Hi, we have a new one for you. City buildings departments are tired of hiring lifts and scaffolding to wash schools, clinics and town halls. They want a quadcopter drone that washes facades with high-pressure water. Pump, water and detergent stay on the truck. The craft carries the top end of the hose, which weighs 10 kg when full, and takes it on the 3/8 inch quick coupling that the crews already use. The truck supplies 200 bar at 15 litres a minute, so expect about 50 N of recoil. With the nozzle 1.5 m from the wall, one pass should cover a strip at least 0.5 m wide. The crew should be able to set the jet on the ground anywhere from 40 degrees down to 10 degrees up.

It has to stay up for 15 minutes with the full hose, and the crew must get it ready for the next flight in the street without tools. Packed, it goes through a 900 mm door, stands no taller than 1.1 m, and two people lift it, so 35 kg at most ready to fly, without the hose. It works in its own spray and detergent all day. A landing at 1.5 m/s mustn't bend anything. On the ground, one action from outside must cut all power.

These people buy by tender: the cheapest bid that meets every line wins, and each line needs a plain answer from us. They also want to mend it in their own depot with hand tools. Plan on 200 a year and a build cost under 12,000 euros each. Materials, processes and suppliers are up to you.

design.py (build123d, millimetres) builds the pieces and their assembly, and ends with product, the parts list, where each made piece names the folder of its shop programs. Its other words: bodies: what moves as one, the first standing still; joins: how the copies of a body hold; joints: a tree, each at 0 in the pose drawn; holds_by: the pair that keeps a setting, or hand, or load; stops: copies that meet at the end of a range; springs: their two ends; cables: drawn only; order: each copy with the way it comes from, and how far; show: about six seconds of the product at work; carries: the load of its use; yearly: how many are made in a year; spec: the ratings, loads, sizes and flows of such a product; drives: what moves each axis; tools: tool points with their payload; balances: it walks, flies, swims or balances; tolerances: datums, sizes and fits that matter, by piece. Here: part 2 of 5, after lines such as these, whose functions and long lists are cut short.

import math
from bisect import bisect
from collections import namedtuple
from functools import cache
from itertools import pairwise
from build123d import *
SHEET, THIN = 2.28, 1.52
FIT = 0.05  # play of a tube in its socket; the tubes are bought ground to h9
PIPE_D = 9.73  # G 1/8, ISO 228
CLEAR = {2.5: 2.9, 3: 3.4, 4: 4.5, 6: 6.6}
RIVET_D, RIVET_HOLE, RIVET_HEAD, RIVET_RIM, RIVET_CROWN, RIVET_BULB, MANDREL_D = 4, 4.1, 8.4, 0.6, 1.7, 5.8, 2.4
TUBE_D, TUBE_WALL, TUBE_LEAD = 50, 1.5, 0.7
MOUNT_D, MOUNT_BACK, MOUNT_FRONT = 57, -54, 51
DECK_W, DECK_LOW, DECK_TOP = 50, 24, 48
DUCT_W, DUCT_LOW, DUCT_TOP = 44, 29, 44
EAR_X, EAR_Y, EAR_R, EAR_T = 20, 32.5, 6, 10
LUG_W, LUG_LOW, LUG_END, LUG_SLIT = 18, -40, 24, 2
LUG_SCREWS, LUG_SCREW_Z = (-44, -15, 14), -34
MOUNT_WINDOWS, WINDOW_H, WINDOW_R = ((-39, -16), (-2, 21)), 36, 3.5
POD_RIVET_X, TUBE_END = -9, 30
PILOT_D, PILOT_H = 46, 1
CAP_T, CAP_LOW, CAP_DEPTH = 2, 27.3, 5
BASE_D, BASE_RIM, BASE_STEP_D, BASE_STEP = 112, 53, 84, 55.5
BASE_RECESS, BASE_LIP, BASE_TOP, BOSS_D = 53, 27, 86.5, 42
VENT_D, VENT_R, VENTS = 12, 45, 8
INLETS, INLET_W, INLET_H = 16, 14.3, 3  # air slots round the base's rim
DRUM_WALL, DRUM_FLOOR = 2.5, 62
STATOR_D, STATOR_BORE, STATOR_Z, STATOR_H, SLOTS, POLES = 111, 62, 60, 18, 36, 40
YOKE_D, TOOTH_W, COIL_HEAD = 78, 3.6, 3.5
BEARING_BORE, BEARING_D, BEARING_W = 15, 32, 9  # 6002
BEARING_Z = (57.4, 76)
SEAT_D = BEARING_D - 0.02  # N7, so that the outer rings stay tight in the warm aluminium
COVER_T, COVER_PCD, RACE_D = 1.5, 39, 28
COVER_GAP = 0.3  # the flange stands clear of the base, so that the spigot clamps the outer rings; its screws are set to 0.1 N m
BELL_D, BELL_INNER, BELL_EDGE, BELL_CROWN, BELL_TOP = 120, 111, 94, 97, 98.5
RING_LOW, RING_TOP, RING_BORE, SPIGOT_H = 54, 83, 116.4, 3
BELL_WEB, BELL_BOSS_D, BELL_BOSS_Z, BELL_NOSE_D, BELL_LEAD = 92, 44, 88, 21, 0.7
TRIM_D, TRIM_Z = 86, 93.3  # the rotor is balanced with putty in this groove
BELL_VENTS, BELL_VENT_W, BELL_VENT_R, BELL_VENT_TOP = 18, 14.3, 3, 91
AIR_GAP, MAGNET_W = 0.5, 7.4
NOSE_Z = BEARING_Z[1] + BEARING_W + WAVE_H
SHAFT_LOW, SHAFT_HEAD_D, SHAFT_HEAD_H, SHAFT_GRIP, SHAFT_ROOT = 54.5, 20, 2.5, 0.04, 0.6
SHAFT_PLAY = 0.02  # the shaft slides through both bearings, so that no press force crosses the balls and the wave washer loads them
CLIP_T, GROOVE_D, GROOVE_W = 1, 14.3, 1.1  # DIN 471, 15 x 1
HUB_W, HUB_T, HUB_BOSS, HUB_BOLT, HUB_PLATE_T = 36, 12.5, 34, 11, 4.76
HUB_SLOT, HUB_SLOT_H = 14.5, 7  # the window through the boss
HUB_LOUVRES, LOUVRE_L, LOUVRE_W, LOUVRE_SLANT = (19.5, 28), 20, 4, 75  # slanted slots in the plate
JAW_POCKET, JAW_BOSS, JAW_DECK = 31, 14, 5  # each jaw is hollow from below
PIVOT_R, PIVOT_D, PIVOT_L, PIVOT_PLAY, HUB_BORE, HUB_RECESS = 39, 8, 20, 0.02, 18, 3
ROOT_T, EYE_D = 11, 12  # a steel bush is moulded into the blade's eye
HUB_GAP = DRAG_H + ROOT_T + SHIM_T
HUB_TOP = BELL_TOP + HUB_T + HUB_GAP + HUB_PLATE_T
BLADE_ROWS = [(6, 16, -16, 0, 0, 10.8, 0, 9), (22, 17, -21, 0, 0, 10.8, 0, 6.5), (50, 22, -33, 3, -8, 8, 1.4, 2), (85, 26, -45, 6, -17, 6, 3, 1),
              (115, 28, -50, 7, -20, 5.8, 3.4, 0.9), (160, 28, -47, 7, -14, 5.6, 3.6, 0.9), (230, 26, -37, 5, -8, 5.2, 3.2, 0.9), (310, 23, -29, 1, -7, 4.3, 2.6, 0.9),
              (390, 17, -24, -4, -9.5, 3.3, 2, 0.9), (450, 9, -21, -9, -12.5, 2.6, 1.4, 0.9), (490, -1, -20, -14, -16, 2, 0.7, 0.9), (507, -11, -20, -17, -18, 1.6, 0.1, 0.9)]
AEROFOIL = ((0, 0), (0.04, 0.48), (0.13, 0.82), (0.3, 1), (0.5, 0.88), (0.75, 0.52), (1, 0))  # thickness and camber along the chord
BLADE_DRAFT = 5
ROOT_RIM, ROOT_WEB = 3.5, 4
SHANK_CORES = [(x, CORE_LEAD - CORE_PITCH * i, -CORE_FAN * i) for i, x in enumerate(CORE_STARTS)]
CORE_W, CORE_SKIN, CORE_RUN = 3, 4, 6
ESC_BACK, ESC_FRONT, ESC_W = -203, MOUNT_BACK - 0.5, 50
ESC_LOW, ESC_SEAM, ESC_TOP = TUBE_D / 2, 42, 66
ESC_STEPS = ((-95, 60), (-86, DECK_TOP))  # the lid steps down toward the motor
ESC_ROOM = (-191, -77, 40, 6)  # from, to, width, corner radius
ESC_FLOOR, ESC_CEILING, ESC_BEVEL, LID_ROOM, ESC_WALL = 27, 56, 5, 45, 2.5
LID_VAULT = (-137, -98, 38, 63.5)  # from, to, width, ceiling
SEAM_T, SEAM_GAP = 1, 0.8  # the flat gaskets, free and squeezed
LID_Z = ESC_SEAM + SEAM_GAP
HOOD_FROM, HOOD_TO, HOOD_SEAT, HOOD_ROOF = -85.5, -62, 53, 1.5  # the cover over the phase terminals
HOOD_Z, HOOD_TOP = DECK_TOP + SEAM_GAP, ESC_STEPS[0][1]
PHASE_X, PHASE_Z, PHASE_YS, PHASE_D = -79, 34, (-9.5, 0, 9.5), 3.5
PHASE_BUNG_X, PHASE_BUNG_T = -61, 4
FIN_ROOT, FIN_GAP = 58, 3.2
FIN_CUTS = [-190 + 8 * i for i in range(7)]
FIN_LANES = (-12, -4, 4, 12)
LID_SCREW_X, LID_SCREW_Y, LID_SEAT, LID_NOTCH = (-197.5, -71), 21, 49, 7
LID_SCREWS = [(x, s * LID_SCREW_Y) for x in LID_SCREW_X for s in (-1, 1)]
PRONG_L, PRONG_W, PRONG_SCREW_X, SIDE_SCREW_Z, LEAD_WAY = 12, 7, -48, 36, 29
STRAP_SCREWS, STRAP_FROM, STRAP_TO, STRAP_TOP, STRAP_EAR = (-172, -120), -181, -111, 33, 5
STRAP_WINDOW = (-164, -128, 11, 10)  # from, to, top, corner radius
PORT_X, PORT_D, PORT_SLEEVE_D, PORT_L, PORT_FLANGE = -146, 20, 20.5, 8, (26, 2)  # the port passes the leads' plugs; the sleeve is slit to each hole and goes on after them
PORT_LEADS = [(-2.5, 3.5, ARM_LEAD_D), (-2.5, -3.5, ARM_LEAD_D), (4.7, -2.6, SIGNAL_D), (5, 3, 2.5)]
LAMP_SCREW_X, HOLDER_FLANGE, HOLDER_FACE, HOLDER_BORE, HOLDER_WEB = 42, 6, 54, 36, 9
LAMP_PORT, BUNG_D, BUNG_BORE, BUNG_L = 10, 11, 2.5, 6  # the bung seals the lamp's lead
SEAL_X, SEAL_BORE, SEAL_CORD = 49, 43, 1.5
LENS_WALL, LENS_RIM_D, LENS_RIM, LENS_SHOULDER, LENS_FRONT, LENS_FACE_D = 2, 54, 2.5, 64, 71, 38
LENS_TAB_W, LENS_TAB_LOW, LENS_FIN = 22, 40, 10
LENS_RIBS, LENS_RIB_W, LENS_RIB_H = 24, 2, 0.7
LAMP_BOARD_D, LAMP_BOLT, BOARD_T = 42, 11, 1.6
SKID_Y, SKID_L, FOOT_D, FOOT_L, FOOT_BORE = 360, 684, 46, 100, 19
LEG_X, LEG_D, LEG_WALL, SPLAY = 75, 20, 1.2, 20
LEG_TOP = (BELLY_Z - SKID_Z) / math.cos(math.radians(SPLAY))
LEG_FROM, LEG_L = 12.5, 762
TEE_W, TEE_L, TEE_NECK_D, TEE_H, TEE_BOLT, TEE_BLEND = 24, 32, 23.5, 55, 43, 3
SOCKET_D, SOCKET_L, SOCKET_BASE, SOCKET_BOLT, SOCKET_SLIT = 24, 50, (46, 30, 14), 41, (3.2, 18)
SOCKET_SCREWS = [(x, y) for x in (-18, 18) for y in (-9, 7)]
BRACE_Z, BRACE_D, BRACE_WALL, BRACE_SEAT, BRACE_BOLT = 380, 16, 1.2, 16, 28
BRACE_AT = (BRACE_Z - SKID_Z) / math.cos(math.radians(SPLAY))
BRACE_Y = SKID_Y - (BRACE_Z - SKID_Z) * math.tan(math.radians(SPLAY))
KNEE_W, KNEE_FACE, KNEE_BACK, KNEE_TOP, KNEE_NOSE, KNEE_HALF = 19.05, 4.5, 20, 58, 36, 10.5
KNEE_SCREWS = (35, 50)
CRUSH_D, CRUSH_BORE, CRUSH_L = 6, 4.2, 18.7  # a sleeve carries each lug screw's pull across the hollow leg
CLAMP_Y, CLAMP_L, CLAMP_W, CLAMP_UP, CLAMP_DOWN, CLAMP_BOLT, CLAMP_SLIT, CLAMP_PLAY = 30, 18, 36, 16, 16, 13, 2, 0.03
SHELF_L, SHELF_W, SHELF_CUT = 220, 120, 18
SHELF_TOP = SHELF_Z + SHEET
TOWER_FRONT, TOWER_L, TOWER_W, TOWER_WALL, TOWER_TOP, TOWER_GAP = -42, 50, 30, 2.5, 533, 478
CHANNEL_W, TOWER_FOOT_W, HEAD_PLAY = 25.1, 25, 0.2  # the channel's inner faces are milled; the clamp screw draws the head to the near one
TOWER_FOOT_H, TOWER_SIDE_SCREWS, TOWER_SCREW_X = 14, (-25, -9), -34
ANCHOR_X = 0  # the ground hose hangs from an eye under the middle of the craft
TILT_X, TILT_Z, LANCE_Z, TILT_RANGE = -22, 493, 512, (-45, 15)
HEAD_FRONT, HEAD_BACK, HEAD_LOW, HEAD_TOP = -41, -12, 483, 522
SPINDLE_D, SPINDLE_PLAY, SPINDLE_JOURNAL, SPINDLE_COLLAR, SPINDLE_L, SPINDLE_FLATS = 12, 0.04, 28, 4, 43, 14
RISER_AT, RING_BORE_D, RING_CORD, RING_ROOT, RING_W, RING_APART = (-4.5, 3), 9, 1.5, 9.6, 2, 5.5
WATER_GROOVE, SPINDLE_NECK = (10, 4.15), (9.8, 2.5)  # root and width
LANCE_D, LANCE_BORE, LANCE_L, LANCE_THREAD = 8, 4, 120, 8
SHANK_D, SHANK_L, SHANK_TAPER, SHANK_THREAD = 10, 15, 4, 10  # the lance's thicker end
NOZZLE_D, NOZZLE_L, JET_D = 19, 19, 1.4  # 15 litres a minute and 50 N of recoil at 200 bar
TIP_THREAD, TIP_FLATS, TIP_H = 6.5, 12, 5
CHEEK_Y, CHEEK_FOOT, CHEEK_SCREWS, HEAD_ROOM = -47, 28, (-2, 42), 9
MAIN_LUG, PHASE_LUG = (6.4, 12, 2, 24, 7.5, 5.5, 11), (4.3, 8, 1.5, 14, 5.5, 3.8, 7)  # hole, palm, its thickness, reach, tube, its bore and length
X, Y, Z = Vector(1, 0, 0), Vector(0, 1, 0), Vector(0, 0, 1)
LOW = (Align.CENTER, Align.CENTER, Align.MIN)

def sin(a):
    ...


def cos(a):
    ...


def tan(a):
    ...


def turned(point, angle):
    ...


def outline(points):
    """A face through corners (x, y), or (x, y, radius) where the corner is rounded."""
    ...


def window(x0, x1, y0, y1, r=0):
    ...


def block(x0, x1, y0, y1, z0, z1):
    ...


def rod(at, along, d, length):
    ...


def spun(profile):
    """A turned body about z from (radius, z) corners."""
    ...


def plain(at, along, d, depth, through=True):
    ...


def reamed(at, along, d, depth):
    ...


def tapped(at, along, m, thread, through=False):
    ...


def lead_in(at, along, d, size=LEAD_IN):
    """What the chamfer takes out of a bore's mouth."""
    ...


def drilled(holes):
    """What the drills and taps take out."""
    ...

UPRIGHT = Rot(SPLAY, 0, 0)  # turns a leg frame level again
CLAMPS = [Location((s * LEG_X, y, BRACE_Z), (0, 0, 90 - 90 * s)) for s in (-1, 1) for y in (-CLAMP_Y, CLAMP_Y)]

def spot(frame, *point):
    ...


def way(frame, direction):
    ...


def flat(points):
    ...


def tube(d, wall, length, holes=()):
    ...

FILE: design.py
# ---------------------------------------------------------------- pod mount
EARS = [(x, y) for x in (-EAR_X, EAR_X) for y in (-EAR_Y, EAR_Y)]
MOUNT_TOP_HOLES = [*(plain((x, y, DECK_TOP), -Z, CLEAR[4], EAR_T) for x, y in EARS), plain((-VENT_R, 0, DECK_TOP), -Z, VENT_D, DECK_TOP - DUCT_TOP)]
MOUNT_SIDE_HOLES = [h for s in (1, -1) for h in (plain((POD_RIVET_X, s * MOUNT_D / 2, 0), -s * Y, RIVET_HOLE, 4), plain((LAMP_SCREW_X, s * MOUNT_D / 2, 0), -s * Y, CLEAR[3], 4),
                                                 plain((PRONG_SCREW_X, s * DECK_W / 2, SIDE_SCREW_Z), -s * Y, CLEAR[3], (DECK_W - DUCT_W) / 2))]
MOUNT_PINCH = [h for x in LUG_SCREWS for h in (plain((x, -LUG_W / 2, LUG_SCREW_Z), Y, CLEAR[4], (LUG_W - LUG_SLIT) / 2), tapped((x, LUG_W / 2, LUG_SCREW_Z), -Y, 4, (LUG_W - LUG_SLIT) / 2, True))]


def mount_section(bore=TUBE_D + FIT, stock=0):
    with BuildSketch() as section:
        Circle(MOUNT_D / 2)
        add(window(-DECK_W / 2, DECK_W / 2, DECK_LOW, DECK_TOP, 1))
        add(window(-EAR_Y - EAR_R - stock, EAR_Y + EAR_R + stock, DECK_TOP - EAR_T, DECK_TOP + PILOT_H + stock))
        add(window(-LUG_W / 2, LUG_W / 2, LUG_LOW, 0, 2))
        add(window(-DUCT_W / 2, DUCT_W / 2, DUCT_LOW, DUCT_TOP, 0.5), mode=Mode.SUBTRACT)
        Circle(bore / 2, mode=Mode.SUBTRACT)
    return section.sketch


def deck_plan():
    with BuildSketch() as plan:
        add(window(MOUNT_BACK, MOUNT_FRONT, -DECK_W / 2, DECK_W / 2))
        with Locations((-EAR_X, 0), (EAR_X, 0)):
            SlotCenterToCenter(2 * EAR_Y, 2 * EAR_R - 0.4, rotation=90)
        fillet([v for v in plan.vertices() if abs(abs(v.Y) - DECK_W / 2) < 0.01 and abs(v.X) < 2 * EAR_X], 5)
    return plan.sketch


def mount_windows():
    return Sketch([window(x0, x1, -WINDOW_H / 2, WINDOW_H / 2, WINDOW_R) for x0, x1 in MOUNT_WINDOWS])


def lug_relief():
    return window(LUG_END, MOUNT_FRONT + 20, LUG_LOW - 20, -MOUNT_D / 2 - 0.5, 6)


def make_pod_mount():
    with BuildPart() as mount:
        with BuildSketch(Plane.YZ.offset(MOUNT_BACK)):
            add(mount_section())
        extrude(amount=MOUNT_FRONT - MOUNT_BACK)
        with BuildSketch(Plane.XY.offset(DECK_TOP - EAR_T)):
            Rectangle(150, 100)
            add(deck_plan(), mode=Mode.SUBTRACT)
        extrude(amount=2 * EAR_T, mode=Mode.SUBTRACT)
        with BuildSketch(Plane.XY.offset(DECK_TOP)):
            Rectangle(150, 100)
            Circle((PILOT_D - FIT) / 2, mode=Mode.SUBTRACT)
        extrude(amount=10, mode=Mode.SUBTRACT)
        with BuildSketch(Plane.XZ):
            add([mount_windows(), lug_relief()])
        extrude(amount=MOUNT_D, both=True, mode=Mode.SUBTRACT)
        add(block(MOUNT_BACK, MOUNT_FRONT, -LUG_SLIT / 2, LUG_SLIT / 2, LUG_LOW, 0), mode=Mode.SUBTRACT)
        add(drilled(MOUNT_TOP_HOLES + MOUNT_SIDE_HOLES + MOUNT_PINCH), mode=Mode.SUBTRACT)
        add(lead_in((MOUNT_BACK, 0, 0), X, TUBE_D + FIT), mode=Mode.SUBTRACT)
    return mount.part


def make_deck_cap():
    with BuildPart() as cap:
        with BuildSketch():
            add(window(-DECK_TOP + 0.5, -CAP_LOW, -DECK_W / 2, DECK_W / 2, 1.5))
        extrude(amount=CAP_T)
        with BuildSketch():
            add(window(-DUCT_TOP + 0.1, -DUCT_LOW - 0.1, -DUCT_W / 2 + 0.1, DUCT_W / 2 - 0.1, 2))
        extrude(amount=-CAP_DEPTH, taper=1)
        with BuildSketch():
            add(window(-DUCT_TOP + 1.6, -DUCT_LOW - 1.6, -DUCT_W / 2 + 1.6, DUCT_W / 2 - 1.6, 1))
        extrude(amount=-CAP_DEPTH, taper=-1, mode=Mode.SUBTRACT)
    return cap.part


# ---------------------------------------------------------------- motor
COVER_BOLTS = [turned((COVER_PCD / 2, 0), 120 * k) for k in range(3)]
BASE_HOLES = [*(tapped((x, y, DECK_TOP), Z, 4, BASE_STEP - DECK_TOP, True) for x, y in EARS), *(tapped((x, y, BASE_RECESS), Z, 2.5, 6) for x, y in COVER_BOLTS),
              *(plain((*turned((VENT_R, 0), 360 / VENTS * k), DECK_TOP), Z, VENT_D, BASE_STEP - DECK_TOP) for k in range(VENTS))]
DRUM_R, DRUM_TOP, SEAT_TOP = (STATOR_BORE - FIT) / 2, STATOR_Z + STATOR_H, BEARING_Z[1] + BEARING_W
BASE_INSIDE = [(PILOT_D / 2 + 0.3, DECK_TOP), (PILOT_D / 2, DECK_TOP + 0.3), (PILOT_D / 2, BASE_RECESS), (SEAT_D / 2 + 0.5, BASE_RECESS), (SEAT_D / 2, BASE_RECESS + 0.5),
               (SEAT_D / 2, SEAT_TOP), (BASE_LIP / 2, SEAT_TOP), (BASE_LIP / 2, BASE_TOP)]
BASE_OUTSIDE = [(BOSS_D / 2, BASE_TOP), (BOSS_D / 2, DRUM_TOP), (DRUM_R - 0.8, DRUM_TOP), (DRUM_R, DRUM_TOP - 0.8), (DRUM_R, STATOR_Z), (DRUM_R + 2.5, STATOR_Z), (DRUM_R + 2.5, BASE_STEP),
                (BASE_STEP_D / 2, BASE_STEP), (BASE_STEP_D / 2, BASE_RIM), (BASE_D / 2, BASE_RIM), (BASE_D / 2, DECK_TOP + 2.5), (BASE_D / 2 - 2.5, DECK_TOP)]


def make_motor_base():
    with BuildPart() as base:
        with BuildSketch(Plane.XZ):
            add(outline(BASE_INSIDE + BASE_OUTSIDE))
            add(window(BOSS_D / 2, STATOR_BORE / 2 - DRUM_WALL, DRUM_FLOOR, DRUM_TOP), mode=Mode.SUBTRACT)
        revolve(axis=Axis.Z)
        with BuildSketch(Plane.XY.offset(DECK_TOP)):
            with PolarLocations(BASE_D / 2 + INLET_W, INLETS):
                SlotOverall(2 * (BASE_D / 2 + INLET_W - VENT_R), INLET_W)
        extrude(amount=INLET_H, mode=Mode.SUBTRACT)
        add(drilled(BASE_HOLES), mode=Mode.SUBTRACT)
    return base.part


SPACER_L = BEARING_Z[1] - BEARING_Z[0] - BEARING_W
SPACER_D = BEARING_D - 0.1
COVER_Z = BASE_RECESS - COVER_GAP - COVER_T
COVER_H = BEARING_Z[0] - COVER_Z
COVER_OUTSIDE = [(SPACER_D / 2 - 0.3, COVER_H), (SPACER_D / 2, COVER_H - 0.3), (SPACER_D / 2, COVER_T), (PILOT_D / 2 - 0.5, COVER_T), (PILOT_D / 2 - 0.5, 0)]
COVER_HOLES = [plain((x, y, 0), Z, CLEAR[2.5], COVER_T) for x, y in COVER_BOLTS]


def make_bearing_spacer():
    return tube(SPACER_D, (SPACER_D - RACE_D) / 2, SPACER_L)


def make_bearing_cover():
    with BuildPart() as cover:
        with BuildSketch(Plane.XZ):
            add(outline([*COVER_OUTSIDE, (0, 0), (0, COVER_T), (RACE_D / 2, COVER_T), (RACE_D / 2, COVER_H)]))
        revolve(axis=Axis.Z)
        add(drilled(COVER_HOLES), mode=Mode.SUBTRACT)
    return cover.part


SHAFT_R, GROOVE_Z = BEARING_BORE / 2, BEARING_Z[0] - GROOVE_W


def shaft_profile(stock=0):
    r, grip, head = SHAFT_R - SHAFT_PLAY / 2 + stock, SHAFT_R + SHAFT_GRIP / 2 + stock, SHAFT_HEAD_D / 2
    return [(SHAFT_R - 0.6, SHAFT_LOW), (r, SHAFT_LOW + 0.6 + stock), (r, NOSE_Z), (grip, NOSE_Z + 1), (grip, BELL_TOP, SHAFT_ROOT), (head, BELL_TOP), (head, BELL_TOP + SHAFT_HEAD_H)]


def make_shaft():
    with BuildPart() as shaft:
        with BuildSketch(Plane.XZ):
            add(outline([(0, SHAFT_LOW), *shaft_profile(), (0, BELL_TOP + SHAFT_HEAD_H)]))
            add(window(GROOVE_D / 2, SHAFT_R + 1, GROOVE_Z, BEARING_Z[0]), mode=Mode.SUBTRACT)
        revolve(axis=Axis.Z)
    return shaft.part


HUB_BOLTS = [(x, y) for x in (-HUB_BOLT, HUB_BOLT) for y in (-HUB_BOLT, HUB_BOLT)]
BELL_HOLES = [tapped((x, y, BELL_TOP), -Z, 4, BELL_TOP - BELL_BOSS_Z, True) for x, y in HUB_BOLTS]
BELL_LOW, SPIGOT_R = RING_TOP - SPIGOT_H, (RING_BORE - FIT) / 2
BELL_OUTSIDE = [(SPIGOT_R - 0.4, BELL_LOW), (SPIGOT_R, BELL_LOW + 0.4), (SPIGOT_R, RING_TOP), (BELL_D / 2, RING_TOP), (BELL_D / 2, BELL_EDGE - 0.8), (BELL_D / 2 - 1, BELL_EDGE),
                (BELL_BOSS_D / 2 + 1.5, BELL_CROWN), (BELL_BOSS_D / 2, BELL_TOP)]


def make_bell():
    with BuildPart() as bell:
        with BuildSketch(Plane.XZ):
            add(outline([*BELL_OUTSIDE, (SHAFT_R + BELL_LEAD, BELL_TOP), (SHAFT_R, BELL_TOP - BELL_LEAD), (SHAFT_R, NOSE_Z), (BELL_NOSE_D / 2, NOSE_Z), (BELL_NOSE_D / 2, BELL_BOSS_Z), (BELL_BOSS_D / 2, BELL_BOSS_Z),
                         (BELL_BOSS_D / 2, TRIM_Z), (TRIM_D / 2, TRIM_Z), (TRIM_D / 2, BELL_WEB), (BELL_INNER / 2, BELL_WEB), (BELL_INNER / 2, BELL_LOW)]))
        revolve(axis=Axis.Z)
        with BuildSketch(Plane.YZ.offset(BELL_INNER / 2 - 3)):
            add(window(-BELL_VENT_W / 2, BELL_VENT_W / 2, BELL_LOW - 5, BELL_VENT_TOP, BELL_VENT_R))
        vent = extrude(amount=10, mode=Mode.PRIVATE)
        with PolarLocations(0, BELL_VENTS):
            add(vent, mode=Mode.SUBTRACT)
        add(drilled(BELL_HOLES), mode=Mode.SUBTRACT)
    return bell.part


SHOE_D = STATOR_D - 3


def make_stator_core():
    with BuildPart() as core:
        with BuildSketch():
            Circle(STATOR_D / 2)
            Circle(SHOE_D / 2, mode=Mode.SUBTRACT)
            with PolarLocations(STATOR_D / 2, SLOTS, 180 / SLOTS):
                Rectangle(6, 2, mode=Mode.SUBTRACT)
            with PolarLocations((SHOE_D + YOKE_D) / 4, SLOTS):
                Rectangle((SHOE_D - YOKE_D) / 2 + 1, TOOTH_W)
            Circle(YOKE_D / 2)
            Circle(STATOR_BORE / 2, mode=Mode.SUBTRACT)
        extrude(amount=STATOR_H)
    return core.part


def make_winding():
    r0, r1, half = YOKE_D / 2 + 1, SHOE_D / 2 - 0.5, tan(180 / SLOTS)
    with BuildPart() as winding:
        with BuildSketch(Plane.XY.offset(-COIL_HEAD)):
            with PolarLocations(0, SLOTS):
                add(outline([(r0, 0.3 - r0 * half), (r1, 0.3 - r1 * half), (r1, r1 * half - 0.3), (r0, r0 * half - 0.3)]))
        extrude(amount=STATOR_H + 2 * COIL_HEAD)
        with PolarLocations(0, SLOTS):
            add(block(r0 - 1, r1 + 1, -TOOTH_W / 2, TOOTH_W / 2, 0, STATOR_H), mode=Mode.SUBTRACT)
        add(spun(((r0 - 1, -COIL_HEAD + 0.5), (r0 + 2, -COIL_HEAD + 0.5), (r0 + 2, -0.5), (r0 - 1, -0.5))))  # the wires from coil to coil
    return winding.part


def make_magnet_ring():
    with BuildPart() as ring:
        with BuildSketch(Plane.XZ):
            add(outline([(RING_BORE / 2, RING_LOW), (BELL_D / 2 - 0.8, RING_LOW), (BELL_D / 2, RING_LOW + 0.8), (BELL_D / 2, RING_TOP), (RING_BORE / 2, RING_TOP)]))
        revolve(axis=Axis.Z)
        with PolarLocations(0, POLES):
            add(block(STATOR_D / 2 + AIR_GAP, RING_BORE / 2 + 0.2, -MAGNET_W / 2, MAGNET_W / 2, STATOR_Z - 1, STATOR_Z + STATOR_H + 1))
    return ring.part


# ---------------------------------------------------------------- propeller
PIVOTS, PIVOT_SEAT = [(PIVOT_R, 0), (-PIVOT_R, 0)], HUB_TOP - PIVOT_L - BELL_TOP
HUB_HOLES = [*(plain((x, y, HUB_T + HUB_GAP), -Z, CLEAR[4], HUB_T + HUB_GAP) for x, y in HUB_BOLTS), *(tapped((x, 0, PIVOT_SEAT), -Z, 6, PIVOT_SEAT, True) for x in (-PIVOT_R, PIVOT_R))]
HUB_SEATS = [plain((x, 0, HUB_T), -Z, PIVOT_D + PIVOT_PLAY, HUB_T - PIVOT_SEAT, False) for x in (-PIVOT_R, PIVOT_R)]
HUB_PLATE_HOLES = [reamed((x, 0, HUB_PLATE_T), -Z, PIVOT_D + 0.03, HUB_PLATE_T) for x in (-PIVOT_R, PIVOT_R)]


def jaw_pockets():
    with BuildSketch() as pockets:
        with Locations(*PIVOTS):
            Circle(JAW_POCKET / 2)
            Circle(JAW_BOSS / 2, mode=Mode.SUBTRACT)
    return pockets.sketch


def make_hub():
    with BuildPart() as hub:
        with BuildSketch():
            SlotCenterToCenter(2 * PIVOT_R, HUB_W)
        extrude(amount=HUB_T)
        add(block(-HUB_BOSS / 2, HUB_BOSS / 2, -HUB_W / 2, HUB_W / 2, HUB_T, HUB_T + HUB_GAP))
        add(block(-HUB_SLOT / 2, HUB_SLOT / 2, -HUB_W / 2, HUB_W / 2, HUB_T + HUB_GAP - HUB_SLOT_H, HUB_T + HUB_GAP), mode=Mode.SUBTRACT)
        extrude(jaw_pockets(), amount=HUB_T - JAW_DECK, mode=Mode.SUBTRACT)
        add([rod((0, 0, 0), Z, SHAFT_HEAD_D + FIT, HUB_RECESS), lead_in((0, 0, 0), Z, SHAFT_HEAD_D + FIT)], mode=Mode.SUBTRACT)
        add(rod((0, 0, 0), Z, HUB_BORE, HUB_T + HUB_GAP), mode=Mode.SUBTRACT)
        add(drilled(HUB_SEATS), mode=Mode.SUBTRACT)
        add(drilled(HUB_HOLES), mode=Mode.SUBTRACT)
    return hub.part


def make_hub_plate():
    with BuildPart() as plate:
        with BuildSketch():
            SlotCenterToCenter(2 * PIVOT_R, HUB_W)
            with Locations(*HUB_BOLTS):
                Circle(CLEAR[4] / 2, mode=Mode.SUBTRACT)
            Circle(HUB_BORE / 2, mode=Mode.SUBTRACT)
            with Locations(*((s * x, 0) for s in (1, -1) for x in HUB_LOUVRES)):
                SlotOverall(LOUVRE_L, LOUVRE_W, rotation=LOUVRE_SLANT, mode=Mode.SUBTRACT)
        extrude(amount=HUB_PLATE_T)
        add(drilled(HUB_PLATE_HOLES), mode=Mode.SUBTRACT)
    return plate.part


def blade_stations(count=34):
    """The blade's rows at even steps, on curves that never overshoot the given ones."""
    spans = [row[0] for row in BLADE_ROWS]
    rates = [[(v - u) / (b[0] - a[0]) for u, v in zip(a, b)] for a, b in zip(BLADE_ROWS, BLADE_ROWS[1:])]
    slopes = [rates[0], *([2 * p * q / (p + q) if p * q > 0 else 0 for p, q in zip(a, b)] for a, b in zip(rates, rates[1:])), rates[-1]]
    for i in range(count):
        x = spans[0] + (spans[-1] - spans[0]) * i / (count - 1)
        k = min(bisect(spans, x), len(spans) - 1) - 1
        h = spans[k + 1] - spans[k]
        t = (x - spans[k]) / h
        yield [(1 + 2 * t) * (1 - t) ** 2 * a + t * (1 - t) ** 2 * h * p + t * t * (3 - 2 * t) * b + t * t * (t - 1) * h * q
               for a, b, p, q in zip(BLADE_ROWS[k], BLADE_ROWS[k + 1], slopes[k], slopes[k + 1])]


def camber_line(x, lead_y, trail_y, lead_z, trail_z, thickness, camber, land):
    return [Vector(x, lead_y + (trail_y - lead_y) * s, lead_z + (trail_z - lead_z) * s + camber * t) for s, t in AEROFOIL]


def aerofoil(*row):
    """The lands at the edges have draft from the camber line, where the mould parts."""
    line, thickness, land = camber_line(*row), row[5], row[7]
    draft = land / 2 * tan(BLADE_DRAFT)
    sides = [[p + Vector(0, draft * (2 * s - 1), up * (land + (thickness - land) * t) / 2) for p, (s, t) in zip(line, AEROFOIL)] for up in (1, -1)]
    upper, lower = (Edge.make_spline(side, parameters=[s ** 0.7 for s, _ in AEROFOIL]) for side in sides)
    return Wire([upper, Edge.make_line(sides[0][-1], line[-1]), Edge.make_line(line[-1], sides[1][-1]), lower, Edge.make_line(sides[1][0], line[0]), Edge.make_line(line[0], sides[0][0])])


def core_side(start_x, start_y, angle):
    """A slot under the shank: it leaves a skin below the upper face, and runs out where the blade grows thin."""
    rows, ceiling = list(blade_stations())[:CORE_RUN], []
    for row in rows:
        y = start_y + (row[0] - start_x) * tan(angle)
        (a, s), (b, t) = next(pair for pair in pairwise(zip(camber_line(*row), (t for _, t in AEROFOIL))) if pair[1][0].Y <= y or pair[1][1] == 0)
        share = (y - a.Y) / (b.Y - a.Y)
        thickness = row[7] + (row[5] - row[7]) * (s + (t - s) * share)
        ceiling.append((a.X, a.Z + (b.Z - a.Z) * share + thickness / 2 - (thickness + 1 if row is rows[-1] else CORE_SKIN)))
    return outline([*ceiling, (ceiling[-1][0], -2 * ROOT_T), (ceiling[0][0], -2 * ROOT_T)])


def shank_cores():
    with BuildPart() as cores:
        for x, y, angle in SHANK_CORES:
            with BuildSketch(Plane.XY.offset(ROOT_T / 2)):
                with Locations(Location((x, y), angle)):
                    SlotCenterPoint((50, 0), (0, 0), CORE_W)
            drafted = extrude(amount=-3 * ROOT_T, taper=-1, mode=Mode.PRIVATE)
            add(drafted & extrude(Plane.XZ * core_side(x, y, angle), amount=HUB_W, both=True, mode=Mode.PRIVATE))
    return cores.part


@cache
def make_blade_ccw():
    r, half = HUB_W / 2, ROOT_T / 2
    with BuildPart() as blade:
        add(Solid.make_loft([aerofoil(*row) for row in blade_stations()]))
        add(spun([(0, -half), (r - 0.5, -half), (r, -0.7), (r, 0.7), (r - 0.5, half), (0, half)]))
        Cylinder(EYE_D / 2, ROOT_T, mode=Mode.SUBTRACT)
        add(shank_cores(), mode=Mode.SUBTRACT)
        for plane in (Plane.XY, -Plane.XY):  # the root is cored from both sides, under the washers
            with BuildSketch(plane.offset(ROOT_WEB / 2)):
                Circle(r - ROOT_RIM)
                Circle(EYE_D / 2 + ROOT_RIM, mode=Mode.SUBTRACT)
            extrude(amount=half, taper=-2, mode=Mode.SUBTRACT)
    return blade.part


def make_blade_bush():
    return tube(EYE_D, (EYE_D - PIVOT_D - PIVOT_PLAY) / 2, ROOT_T)


def make_blade_cw():
    with BuildPart() as blade:
        add(make_blade_ccw().mirror(Plane.XZ))
    return blade.part


# ---------------------------------------------------------------- speed controller
TRAY_TAPS = [tapped((x, y, ESC_SEAM), -Z, 3, 6.5) for x, y in LID_SCREWS]
TRAY_HOLES = [*(tapped((x, s * ESC_W / 2, SIDE_SCREW_Z), -s * Y, 3, (ESC_W - ESC_ROOM[2]) / 2, True) for s in (1, -1) for x in STRAP_SCREWS),
              *(tapped((PRONG_SCREW_X, s * (DUCT_W / 2 - 0.1), SIDE_SCREW_Z), -s * Y, 3, PRONG_W, True) for s in (1, -1))]
HOOD_SCREWS = LID_SCREWS[2:]  # the front pair holds cover and lid
LID_HOLES = [plain((x, y, LID_Z), Z, CLEAR[3], LID_SEAT - LID_Z) for x, y in LID_SCREWS]
HOOD_HOLES = [plain((x, y, HOOD_Z), Z, CLEAR[3], HOOD_SEAT - HOOD_Z) for x, y in HOOD_SCREWS]
PHASE_HOLES = [tapped((PHASE_X, y, PHASE_Z), -Z, 4, 6, True) for y in PHASE_YS]

def esc_plan():
    return outline([(ESC_BACK, -ESC_W / 2, 4), (ESC_FRONT, -ESC_W / 2), (ESC_FRONT, ESC_W / 2), (ESC_BACK, ESC_W / 2, 4)])


def esc_room(w, front, lane_end):
    """The room, and the lane that runs on between the screws."""
    back, _, _, r = ESC_ROOM
    with BuildSketch() as room:
        add([window(back, front, -w / 2, w / 2, r), window(ESC_BACK + ESC_WALL, lane_end, -LEAD_WAY / 2, LEAD_WAY / 2, r)])
    return room.sketch


def tray_room():
    return esc_room(ESC_ROOM[2], ESC_ROOM[1], ESC_FRONT + 2 * PRONG_L)


def lid_room():
    return esc_room(LID_ROOM, ESC_STEPS[1][0] - ESC_WALL, PORT_X)


def lid_vault():
    x0, x1, w, _ = LID_VAULT
    return window(x0, x1, -w / 2, w / 2, ESC_ROOM[3])


def hood_plan():
    return window(HOOD_FROM, HOOD_TO, -ESC_W / 2, ESC_W / 2, 1.5)


def hood_room():
    return window(HOOD_FROM + 2, HOOD_TO - 2, -LEAD_WAY / 2, LEAD_WAY / 2, 3.5)


def screw_notches(x0, x1):
    """The screw heads sit in them, so that lid and cover come off with the pod on its arm."""
    near = LID_SCREW_Y - LID_NOTCH / 2
    return Sketch([window(x0 - LID_NOTCH / 2, x1 + LID_NOTCH / 2, *sorted((s * near, s * (near + 20))), LID_NOTCH / 2 - 0.5) for s in (-1, 1)])


def lid_notches():
    return screw_notches(ESC_BACK - 20, LID_SCREW_X[0])


def hood_notches():
    return screw_notches(LID_SCREW_X[1], LID_SCREW_X[1])


def make_controller_tray():
    prong = DUCT_W / 2 - 0.1
    with BuildPart() as tray:
        with BuildSketch(Plane.XY.offset(ESC_LOW)):
            add(esc_plan())
        extrude(amount=ESC_SEAM - ESC_LOW)
        add([block(ESC_FRONT, ESC_FRONT + PRONG_L, y, y + PRONG_W, DUCT_LOW + 0.6, ESC_SEAM) for y in (-prong, prong - PRONG_W)])  # they enter the mount's duct
        with BuildSketch(Plane.XY.offset(ESC_FLOOR)):
            add(tray_room())
        extrude(amount=20, mode=Mode.SUBTRACT)
        add(rod((PORT_X, 0, ESC_LOW), Z, PORT_D, 5), mode=Mode.SUBTRACT)
        add(drilled(TRAY_TAPS + TRAY_HOLES), mode=Mode.SUBTRACT)
    return tray.part


def make_controller_lid():
    with BuildPart() as lid:
        with BuildSketch(Plane.XY.offset(LID_Z)):
            add(esc_plan())
        extrude(amount=ESC_TOP - LID_Z)
        with BuildSketch(Plane.YZ):
            add([outline([(s * ESC_W / 2, ESC_TOP - ESC_BEVEL), (s * ESC_W / 2, ESC_TOP), (s * (ESC_W / 2 - ESC_BEVEL), ESC_TOP)]) for s in (1, -1)])
        extrude(amount=ESC_BACK, mode=Mode.SUBTRACT)
        with BuildSketch(Plane.XZ):
            add(outline([(ESC_BACK, ESC_TOP - ESC_BEVEL), (ESC_BACK + ESC_BEVEL, ESC_TOP), (ESC_BACK, ESC_TOP)]))
            add([window(x, 0, z, ESC_TOP) for x, z in ESC_STEPS])
            add([window(x - FIN_GAP / 2, x + FIN_GAP / 2, FIN_ROOT, ESC_TOP) for x in FIN_CUTS])
        extrude(amount=ESC_W, both=True, mode=Mode.SUBTRACT)
        add([block(ESC_BACK, FIN_CUTS[-1], y - FIN_GAP / 2, y + FIN_GAP / 2, FIN_ROOT, ESC_TOP) for y in FIN_LANES], mode=Mode.SUBTRACT)
        for room, ceiling in ((lid_room(), ESC_CEILING), (lid_vault(), LID_VAULT[3]), (hood_room(), DECK_TOP)):
            with BuildSketch(Plane.XY.offset(LID_Z)):
                add(room)
            extrude(amount=ceiling - LID_Z, mode=Mode.SUBTRACT)
        with BuildSketch(Plane.XY.offset(LID_SEAT)):
            add(lid_notches())
        extrude(amount=ESC_TOP - LID_SEAT, mode=Mode.SUBTRACT)
        add(drilled(LID_HOLES), mode=Mode.SUBTRACT)
    return lid.part


def make_terminal_cover():
    with BuildPart() as hood:
        with BuildSketch(Plane.XY.offset(HOOD_Z)):
            add(hood_plan())
        extrude(amount=HOOD_TOP - HOOD_Z)
        with BuildSketch(Plane.XY.offset(HOOD_Z)):
            add(hood_room())
        extrude(amount=HOOD_TOP - HOOD_Z - HOOD_ROOF, mode=Mode.SUBTRACT)
        with BuildSketch(Plane.XY.offset(HOOD_SEAT)):
            add(hood_notches())
        extrude(amount=HOOD_TOP - HOOD_SEAT, mode=Mode.SUBTRACT)
        add(drilled(HOOD_HOLES), mode=Mode.SUBTRACT)
    return hood.part


def flat_gasket(plan, opening, screws):
    with BuildPart() as gasket:
        with BuildSketch():
            add(plan)
            add(opening, mode=Mode.SUBTRACT)
            with Locations(*screws):
                Circle(CLEAR[3] / 2, mode=Mode.SUBTRACT)
        extrude(amount=SEAM_T)
    return gasket.part


def make_lid_gasket():
    return flat_gasket(esc_plan(), esc_room(ESC_ROOM[2], ESC_ROOM[1], HOOD_TO), LID_SCREWS)


def make_cover_gasket():
    return flat_gasket(hood_plan(), hood_room(), HOOD_SCREWS)


PHASE_LEAD_Z = PHASE_Z + PHASE_LUG[4] / 2


def make_phase_bung():
    """It shuts the lane round the phase leads, and is slit to each hole; z along the arm, x downward"""
    with BuildPart() as bung:
        with BuildSketch():
            add(window(-ESC_SEAM, -ESC_FLOOR, -LEAD_WAY / 2 - 0.3, LEAD_WAY / 2 + 0.3))
            with Locations(*((-PHASE_LEAD_Z, y) for y in PHASE_YS)):
                Circle(PHASE_D / 2, mode=Mode.SUBTRACT)
        extrude(amount=PHASE_BUNG_T)
    return bung.part


ESC_BOARD_Z, LAMP_SOCKET_H = 45, 6


def make_controller_board():
    (back, _, w, r), front, half = ESC_ROOM, ESC_STEPS[1][0] - ESC_WALL - 1, LEAD_WAY / 2 - 0.5
    x, y, _ = PORT_LEADS[3]
    with BuildPart() as board:
        with BuildSketch(Plane.XY.offset(ESC_BOARD_Z)):
            add(window(back + 1, front, 1 - w / 2, w / 2 - 1, r))
        extrude(amount=BOARD_T)
        with Locations(((back + LID_VAULT[0]) / 2, 0, ESC_BOARD_Z + BOARD_T)):
            with GridLocations(12, 11, 4, 3):
                Box(10, 10, 2.4, align=LOW)  # transistors
        add(block(back + 3, LID_VAULT[0] - 2, -17, 17, ESC_BOARD_Z + BOARD_T + 2.4, ESC_CEILING))  # heat spreader
        add([rod((start, row, ESC_BOARD_Z - 4.8), X, 10, 24) for start in (-180, -128) for row in (-11, 0, 11)])  # capacitors
        add(block(PORT_X + x - 2, PORT_X + x + 5, y - 2, y + 2, ESC_BOARD_Z - LAMP_SOCKET_H, ESC_BOARD_Z))  # keyed socket for the lamp's lead
        add([block(front - 6, front - 1, -half, half, PHASE_Z, ESC_BOARD_Z), block(front - 6, PHASE_X + 5, -half, half, PHASE_Z - 6, PHASE_Z)])  # phase terminals
        add([block(front - 1, PHASE_X + 5, (a + b) / 2 - 0.5, (a + b) / 2 + 0.5, PHASE_Z, PHASE_Z + 5) for a, b in pairwise(PHASE_YS)])  # barriers between them
        add(drilled(PHASE_HOLES), mode=Mode.SUBTRACT)
    return board.part


def strap_side():
    x0, x1, top, r = STRAP_WINDOW
    with BuildSketch() as side:
        add(outline([(STRAP_FROM, -60), (STRAP_TO, -60), (STRAP_TO, STRAP_TOP, 3), (STRAP_FROM, STRAP_TOP, 3)]))
        with Locations(*((x, STRAP_TOP) for x in STRAP_SCREWS)):
            SlotCenterToCenter(2 * (SIDE_SCREW_Z - STRAP_TOP), 2 * STRAP_EAR, rotation=90)
        add(window(x0, x1, -80, top, r), mode=Mode.SUBTRACT)
        with Locations(*((x, SIDE_SCREW_Z) for x in STRAP_SCREWS)):
            Circle(CLEAR[3] / 2, mode=Mode.SUBTRACT)
    return side.sketch


def make_controller_strap():
    with BuildPart() as strap:
        with BuildSketch(Plane.YZ):
            with Locations((0, TUBE_D)):
                SlotCenterToCenter(2 * TUBE_D, TUBE_D + 2 * THIN, rotation=90)
                SlotCenterToCenter(2 * TUBE_D, TUBE_D, rotation=90, mode=Mode.SUBTRACT)
        extrude(amount=ESC_BACK)
        with BuildSketch(Plane.XZ):
            add(strap_side())
        extrude(amount=TUBE_D, both=True, mode=Mode.INTERSECT)
    return strap.part


# ---------------------------------------------------------------- lamp; z along the arm, x downward
LAMP_R = TUBE_D / 2 - 0.05
HOLDER_R, SKIRT_Z = LAMP_R - LENS_WALL - 0.1, TUBE_END + HOLDER_FLANGE
SEAL_ROOT, SEAL_W = SEAL_BORE / 2 + 0.25, 2
HOLDER_OUTSIDE = [(HOLDER_R - 0.6, HOLDER_FACE), (HOLDER_R, HOLDER_FACE - 1.2), (HOLDER_R, SKIRT_Z), (LAMP_R, SKIRT_Z), (LAMP_R, TUBE_END + 0.5), (LAMP_R - 0.5, TUBE_END)]
HOLDER_HOLES = [*(tapped((0, s * HOLDER_R, LAMP_SCREW_X), -s * Y, 3, HOLDER_R - HOLDER_BORE / 2 + 0.2, True) for s in (1, -1)),
                *(tapped((x, 0, HOLDER_FACE), -Z, 3, 5.2) for x in (-LAMP_BOLT, LAMP_BOLT)), plain((0, 0, HOLDER_FACE), -Z, LAMP_PORT, HOLDER_WEB)]
LENS_HOLES = [plain((0, s * LAMP_R, LAMP_SCREW_X), -s * Y, CLEAR[3], LENS_WALL + 0.5) for s in (1, -1)]


def make_lamp_holder():
    web = HOLDER_FACE - HOLDER_WEB
    with BuildPart() as holder:
        with BuildSketch(Plane.XZ):
            add(outline([*HOLDER_OUTSIDE, (HOLDER_BORE / 2, TUBE_END), (HOLDER_BORE / 2, web), (0, web), (0, HOLDER_FACE)]))
            add(window(SEAL_ROOT, LAMP_R, SEAL_X - SEAL_W / 2, SEAL_X + SEAL_W / 2), mode=Mode.SUBTRACT)
        revolve(axis=Axis.Z)
        add(drilled(HOLDER_HOLES), mode=Mode.SUBTRACT)
    return holder.part


def make_lamp_bung():
    return tube(BUNG_D, (BUNG_D - BUNG_BORE) / 2, BUNG_L)


LENS_BORE_R = LAMP_R - LENS_WALL
LENS_INSIDE = [(LENS_BORE_R + 0.1, SKIRT_Z), (LENS_BORE_R - 0.05, MOUNT_FRONT + 1), (LENS_BORE_R - 0.5, LENS_SHOULDER - 1, 2), (LENS_FACE_D / 2 - 1, LENS_FRONT - LENS_WALL - 1, 2), (0, LENS_FRONT - LENS_WALL)]


def lens_rib():
    """One of the ribs that run down the lens's cone and scatter the light."""
    (r0, z0), (r1, z1) = (LENS_FACE_D / 2 + 0.8, LENS_FRONT - 1.9), (LAMP_R - 1.2, LENS_SHOULDER + 0.9)
    with BuildPart() as rib:
        with BuildSketch(Plane.XY.offset(z1 - 1)):
            add(window(r0 - 1, r1, -LENS_RIB_W / 2, LENS_RIB_W / 2))
        extrude(amount=z0 - z1 + 3, taper=3)
        with BuildSketch(Plane.XZ):
            add(outline([(r0 - 0.6, z0 - 0.6), (r0, z0 + LENS_RIB_H), (r1, z1 + LENS_RIB_H), (r1, z1 - 1)]))
        extrude(amount=LENS_RIB_W, both=True, mode=Mode.INTERSECT)
    return rib.part


def lens_moulding():
    rim, rib = MOUNT_FRONT + LENS_RIM, lens_rib()
    with BuildPart() as lens:
        with BuildSketch(Plane.XZ):
            add(outline([*LENS_INSIDE, (0, LENS_FRONT), (LENS_FACE_D / 2, LENS_FRONT - 1, 3), (LAMP_R - 0.4, LENS_SHOULDER, 3), (LAMP_R, rim), (LENS_RIM_D / 2 - 0.1, rim),
                         (LENS_RIM_D / 2, MOUNT_FRONT), (LAMP_R, MOUNT_FRONT), (LAMP_R - 0.15, SKIRT_Z)]))
        revolve(axis=Axis.Z)
        with BuildSketch(Plane.XY.offset(MOUNT_FRONT)):
            add(window(LENS_BORE_R + 0.3, LENS_TAB_LOW, -LENS_TAB_W / 2, LENS_TAB_W / 2, 2))
        extrude(amount=LENS_RIM - 0.5, taper=1)
        with BuildSketch(Plane.XY.offset(MOUNT_FRONT + 1)):
            add([window(math.sqrt((LENS_BORE_R + 1) ** 2 - y * y), LENS_TAB_LOW - 1, y - 1, y + 1) for y in (-8, 0, 8)])
        extrude(amount=LENS_FIN, taper=1.5)  # three fins light the ground
        with PolarLocations(0, LENS_RIBS):
            add(rib)
    return lens.part


def make_lens():
    with BuildPart() as lens:
        add(lens_moulding())
        add(drilled(LENS_HOLES), mode=Mode.SUBTRACT)
    return lens.part


def make_lamp_board():
    with BuildPart() as board:
        with BuildSketch():
            Circle(LAMP_BOARD_D / 2)
            with Locations((-LAMP_BOLT, 0), (LAMP_BOLT, 0)):
                Circle(1.6, mode=Mode.SUBTRACT)
        extrude(amount=BOARD_T)
    return board.part


# ---------------------------------------------------------------- landing gear
LEG_HOLES = [plain((0, -LEG_D / 2, TEE_BOLT - LEG_FROM), Y, CLEAR[4], LEG_D),
             *(plain((0, s * LEG_D / 2, BRACE_AT + at - LEG_FROM), -s * Y, d, 4) for at in KNEE_SCREWS for s, d in ((-1, CRUSH_D + 0.1), (1, CLEAR[4]))),
             plain((-LEG_D / 2, 0, LEG_TOP - SOCKET_BOLT - LEG_FROM), X, CLEAR[4], LEG_D)]
SKID_HOLES = [plain((0, -LEG_D / 2, SKID_L / 2 + x), Y, CLEAR[4], LEG_D) for x in (-LEG_X, LEG_X)]
BRACE_L = 2 * (BRACE_Y - BRACE_SEAT)
BRACE_HOLES = [plain((-BRACE_D / 2, 0, z), X, CLEAR[3], BRACE_D) for z in (BRACE_BOLT - BRACE_SEAT, BRACE_L - BRACE_BOLT + BRACE_SEAT)]
TEE_HOLES = [plain((0, -TEE_W / 2, z), Y, CLEAR[4], TEE_W) for z in (0, TEE_BOLT)]
LEVEL, PLUMB = way(UPRIGHT, Y), way(UPRIGHT, Z)  # inboard and up, seen from a leg frame
SOCKET_FLOOR = LEG_FROM + LEG_L - LEG_TOP
SOCKET_TAPS = [tapped(LEVEL * y + X * x, -PLUMB, 4, (SOCKET_BASE[2] + y * sin(SPLAY)) / cos(SPLAY) + 0.8, True) for x, y in SOCKET_SCREWS]
SOCKET_HOLES = [plain((-SOCKET_D / 2, 0, -SOCKET_BOLT), X, CLEAR[4], SOCKET_D)]
KNEE_HOLES = [*(tapped((0, KNEE_BACK, z), -Y, 4, KNEE_BACK - LEG_D / 2 + 0.3, True) for z in KNEE_SCREWS), plain(LEVEL * BRACE_BOLT - X * KNEE_W / 2, X, CLEAR[3], KNEE_W)]
CLAMP_HOLES = [plain((CLAMP_BOLT, 0, CLAMP_UP), -Z, CLEAR[4], CLAMP_UP), tapped((CLAMP_BOLT, 0, -CLAMP_DOWN), Z, 4, CLAMP_DOWN - CLAMP_SLIT / 2, True), tapped((-CLAMP_BOLT, 0, CLAMP_UP), -Z, 4, 12)]


def make_leg():
    return tube(LEG_D, LEG_WALL, LEG_L, LEG_HOLES)


def make_lug_sleeve():
    return tube(CRUSH_D, (CRUSH_D - CRUSH_BORE) / 2, CRUSH_L)


def make_skid():
    return tube(LEG_D, LEG_WALL, SKID_L, SKID_HOLES)


def make_brace():
    return tube(BRACE_D, BRACE_WALL, BRACE_L, BRACE_HOLES)


def make_foot():
    return tube(FOOT_D, (FOOT_D - FOOT_BORE) / 2, FOOT_L)


def make_tee():
    with BuildPart() as tee:
        with BuildSketch(Plane.YZ):
            Circle(TEE_W / 2)
            add(window(-TEE_W / 2, TEE_W / 2, 0, TEE_W / 2))
        extrude(amount=TEE_L / 2, both=True)
        add(spun([(0, 0), (TEE_L, 0), (TEE_L, TEE_W / 2), (TEE_NECK_D / 2, TEE_W / 2, TEE_BLEND), (TEE_NECK_D / 2, TEE_H), (0, TEE_H)]) & block(-TEE_L / 2, TEE_L / 2, -TEE_W / 2, TEE_W / 2, 0, TEE_H))
        add([rod((-TEE_L / 2, 0, 0), X, LEG_D + FIT, TEE_L), rod((0, 0, LEG_FROM), Z, LEG_D + FIT, TEE_H)], mode=Mode.SUBTRACT)
        chamfer(tee.faces().sort_by(Axis.Z)[-1].inner_wires()[0].edges(), 0.5)
        add(drilled(TEE_HOLES), mode=Mode.SUBTRACT)
    return tee.part


def socket_flange():
    length, width, _ = SOCKET_BASE
    return window(-length / 2, length / 2, -width / 2, width / 2, 4)


def make_leg_socket():
    _, width, height = SOCKET_BASE
    slit, depth = SOCKET_SLIT
    with BuildPart() as socket:
        with BuildSketch(Plane.XY.offset(-height)):
            add(socket_flange())
        extrude(amount=2 * height)
        split(bisect_by=Plane((0, 0, 0), z_dir=PLUMB), keep=Keep.BOTTOM)
        add(rod((0, 0, -height), -Z, SOCKET_D, SOCKET_L - height))
        add(rod((0, 0, SOCKET_FLOOR), -Z, LEG_D + FIT, SOCKET_L), mode=Mode.SUBTRACT)
        chamfer(socket.faces().sort_by(Axis.Z)[0].inner_wires()[0].edges(), 0.5)
        add(block(-slit / 2, slit / 2, -width, width, -SOCKET_L, depth - SOCKET_L), mode=Mode.SUBTRACT)
        add(drilled(SOCKET_TAPS + SOCKET_HOLES), mode=Mode.SUBTRACT)
    return socket.part


def knee_side():
    corner = lambda along, up: turned((along, up), SPLAY)
    edge = lambda y, up: (y, y * tan(SPLAY) + up / cos(SPLAY))
    return outline([edge(KNEE_FACE, -KNEE_HALF), (*corner(KNEE_NOSE, -KNEE_HALF), 1), (*corner(KNEE_NOSE, KNEE_HALF), 1), (*edge(KNEE_BACK, KNEE_HALF), 6), (KNEE_BACK, KNEE_TOP, 4), (KNEE_FACE, KNEE_TOP)])


def make_brace_lug():
    with BuildPart() as lug:
        with BuildSketch(Plane.YZ):
            add(knee_side())
        extrude(amount=KNEE_W / 2, both=True)
        Cylinder(LEG_D / 2, 3 * KNEE_TOP, mode=Mode.SUBTRACT)
        add([rod(LEVEL * BRACE_SEAT, LEVEL, BRACE_D + FIT, KNEE_NOSE), lead_in(LEVEL * KNEE_NOSE, -LEVEL, BRACE_D + FIT)], mode=Mode.SUBTRACT)
        add(drilled(KNEE_HOLES), mode=Mode.SUBTRACT)
    return lug.part


def clamp_section(bore=BRACE_D + CLAMP_PLAY):
    with BuildSketch() as section:
        add(window(-CLAMP_W / 2, CLAMP_W / 2, -CLAMP_DOWN, CLAMP_UP, 1.5))
        add(outline([(-CLAMP_W / 2, -2), (-CLAMP_W / 2, -CLAMP_DOWN), (-4, -CLAMP_DOWN)]), mode=Mode.SUBTRACT)
        Circle(bore / 2, mode=Mode.SUBTRACT)
    return section.sketch


def make_shelf_clamp():
    with BuildPart() as clamp:
        with BuildSketch(Plane.XZ):
            add(clamp_section())
        extrude(amount=CLAMP_L / 2, both=True)
        add(block(0, CLAMP_W, -CLAMP_L, CLAMP_L, -CLAMP_SLIT / 2, CLAMP_SLIT / 2), mode=Mode.SUBTRACT)
        add([*drilled(CLAMP_HOLES), *(lead_in((0, s * CLAMP_L / 2, 0), -s * Y, BRACE_D + CLAMP_PLAY) for s in (1, -1))], mode=Mode.SUBTRACT)
    return clamp.part


# ---------------------------------------------------------------- shelf and lance
CLAMP_PINCHES = flat(spot(clamp, CLAMP_BOLT, 0, 0) for clamp in CLAMPS)
CLAMP_FIXINGS = flat(spot(clamp, -CLAMP_BOLT, 0, 0) for clamp in CLAMPS)
CHEEK_BOLTS = [(x, -CLAMP_Y) for x in CHEEK_SCREWS]
CHEEK_HOLES = [*((x, y, CLEAR[4]) for x, y in CHEEK_BOLTS), (LEG_X - CLAMP_BOLT, -CLAMP_Y, HEAD_ROOM)]  # the last clears a shelf screw's head
HEAD_NEAR, HEAD_FAR = -CHANNEL_W / 2, CHANNEL_W / 2 - HEAD_PLAY
FOOT_SCREW_Z = TOWER_FOOT_H / 2
TOWER_HOLES = [*(plain((x, -TOWER_W / 2, z), Y, d, TOWER_W) for x, z, d in ((TILT_X, TILT_Z - SHELF_TOP, 5.1), *((x, FOOT_SCREW_Z, CLEAR[4]) for x in TOWER_SIDE_SCREWS))),
               plain((TILT_X, TOWER_W / 2, TILT_Z - SHELF_TOP), -Y, SPINDLE_D + 0.1, TOWER_WALL)]
TOWER_FOOT_HOLES = [*(tapped((x, -TOWER_FOOT_W / 2, FOOT_SCREW_Z), Y, 4, TOWER_FOOT_W, True) for x in TOWER_SIDE_SCREWS),
                    *(tapped((x, 0, 0), Z, m, TOWER_FOOT_H, True) for x, m in ((TOWER_SCREW_X, 4), (ANCHOR_X, 6)))]
LANCE_UP = LANCE_Z - TILT_Z
HEAD_THREADS = [tapped((HEAD_FRONT - TILT_X, 0, LANCE_UP), X, SHANK_D, SHANK_THREAD + 1.5), tapped((*RISER_AT, HEAD_TOP - TILT_Z), -Z, 6, 7.5)]
HEAD_WAYS = [plain(HEAD_THREADS[1].at, -Z, LANCE_BORE, HEAD_TOP - TILT_Z - 2, False)]
HEAD_HOLES = [reamed((0, HEAD_NEAR, 0), Y, SPINDLE_D, HEAD_FAR - HEAD_NEAR), tapped((0, HEAD_NEAR, LANCE_UP), Y, 4, 5.9)]
WATER_Z = RISER_AT[1] - HEAD_NEAR  # along the spindle
RING_ZS = (WATER_Z - RING_APART, WATER_Z + RING_APART)
SPINDLE_TAP, SPINDLE_WAY = tapped((0, 0, 0), Z, 5, 6.8), plain((0, 0, SPINDLE_L), -Z, LANCE_BORE, SPINDLE_L - WATER_Z + 1.5, False)
SPINDLE_PORT = [plain((-WATER_GROOVE[0] / 2, 0, WATER_Z), X, 3, WATER_GROOVE[0])]
NOZZLE_THREADS = [tapped((0, 0, 0), Z, 8, LANCE_THREAD + 1.5), tapped((0, 0, NOZZLE_L), -Z, PIPE_D, TIP_THREAD + 1.4)]
NOZZLE_OUTSIDE = [(NOZZLE_D / 2 - 2, NOZZLE_L), (NOZZLE_D / 2, NOZZLE_L - 2), (NOZZLE_D / 2, 1), (NOZZLE_D / 2 - 1, 0)]


def make_shelf():
    with BuildPart() as shelf:
        with BuildSketch() as plan:
            Rectangle(SHELF_L, SHELF_W)
            chamfer(plan.vertices(), SHELF_CUT)
            fillet(plan.vertices(), 6)
            with Locations(*CLAMP_PINCHES, *CLAMP_FIXINGS, *CHEEK_BOLTS, (TOWER_SCREW_X, 0)):
                Circle(CLEAR[4] / 2, mode=Mode.SUBTRACT)
            with Locations((ANCHOR_X, 0)):
                Circle(CLEAR[6] / 2, mode=Mode.SUBTRACT)
        extrude(amount=SHEET)
    return shelf.part


def tilt_slot():
    """The arc that the clamp screw runs in; its ends are the stops."""
    with BuildSketch() as slot:
        with BuildLine():
            CenterArc((TILT_X, TILT_Z - SHELF_TOP), LANCE_UP, 90 - TILT_RANGE[1] + 0.5, TILT_RANGE[1] - TILT_RANGE[0] - 1)
        SlotArc(slot.pending_edges[0], 4.4)
    return slot.sketch


TOWER_H, TOWER_BACK = TOWER_TOP - SHELF_TOP, TOWER_FRONT + TOWER_L


def tower_side():
    return outline([(TOWER_FRONT, 0), (TOWER_BACK, 0), (TOWER_BACK, TOWER_H, 6), (TOWER_FRONT, TOWER_H, 6)])


def tower_gap():
    return window(-CHANNEL_W / 2, CHANNEL_W / 2, TOWER_GAP - SHELF_TOP, TOWER_H + 20, 3.5)


def make_tower():
    with BuildPart() as tower:
        with BuildSketch(Plane.XZ):
            add(tower_side())
        extrude(amount=TOWER_W / 2, both=True)
        add(block(TOWER_FRONT + TOWER_WALL, TOWER_BACK, -CHANNEL_W / 2, CHANNEL_W / 2, 0, TOWER_H), mode=Mode.SUBTRACT)
        with BuildSketch(Plane.YZ):
            add(tower_gap())
        extrude(amount=TOWER_FRONT, mode=Mode.SUBTRACT)
        with BuildSketch(Plane.XZ):
            add(tilt_slot())
        extrude(amount=TOWER_W, mode=Mode.SUBTRACT)
        add(drilled(TOWER_HOLES), mode=Mode.SUBTRACT)
    return tower.part


def make_tower_foot():
    with BuildPart() as foot:
        add(block(TOWER_FRONT + TOWER_WALL + 0.5, TOWER_FRONT + TOWER_L - 2, -TOWER_FOOT_W / 2, TOWER_FOOT_W / 2, 0, TOWER_FOOT_H))
        add(drilled(TOWER_FOOT_HOLES), mode=Mode.SUBTRACT)
    return foot.part


def head_side():
    return window(HEAD_FRONT - TILT_X, HEAD_BACK - TILT_X, HEAD_LOW - TILT_Z, HEAD_TOP - TILT_Z, 3)
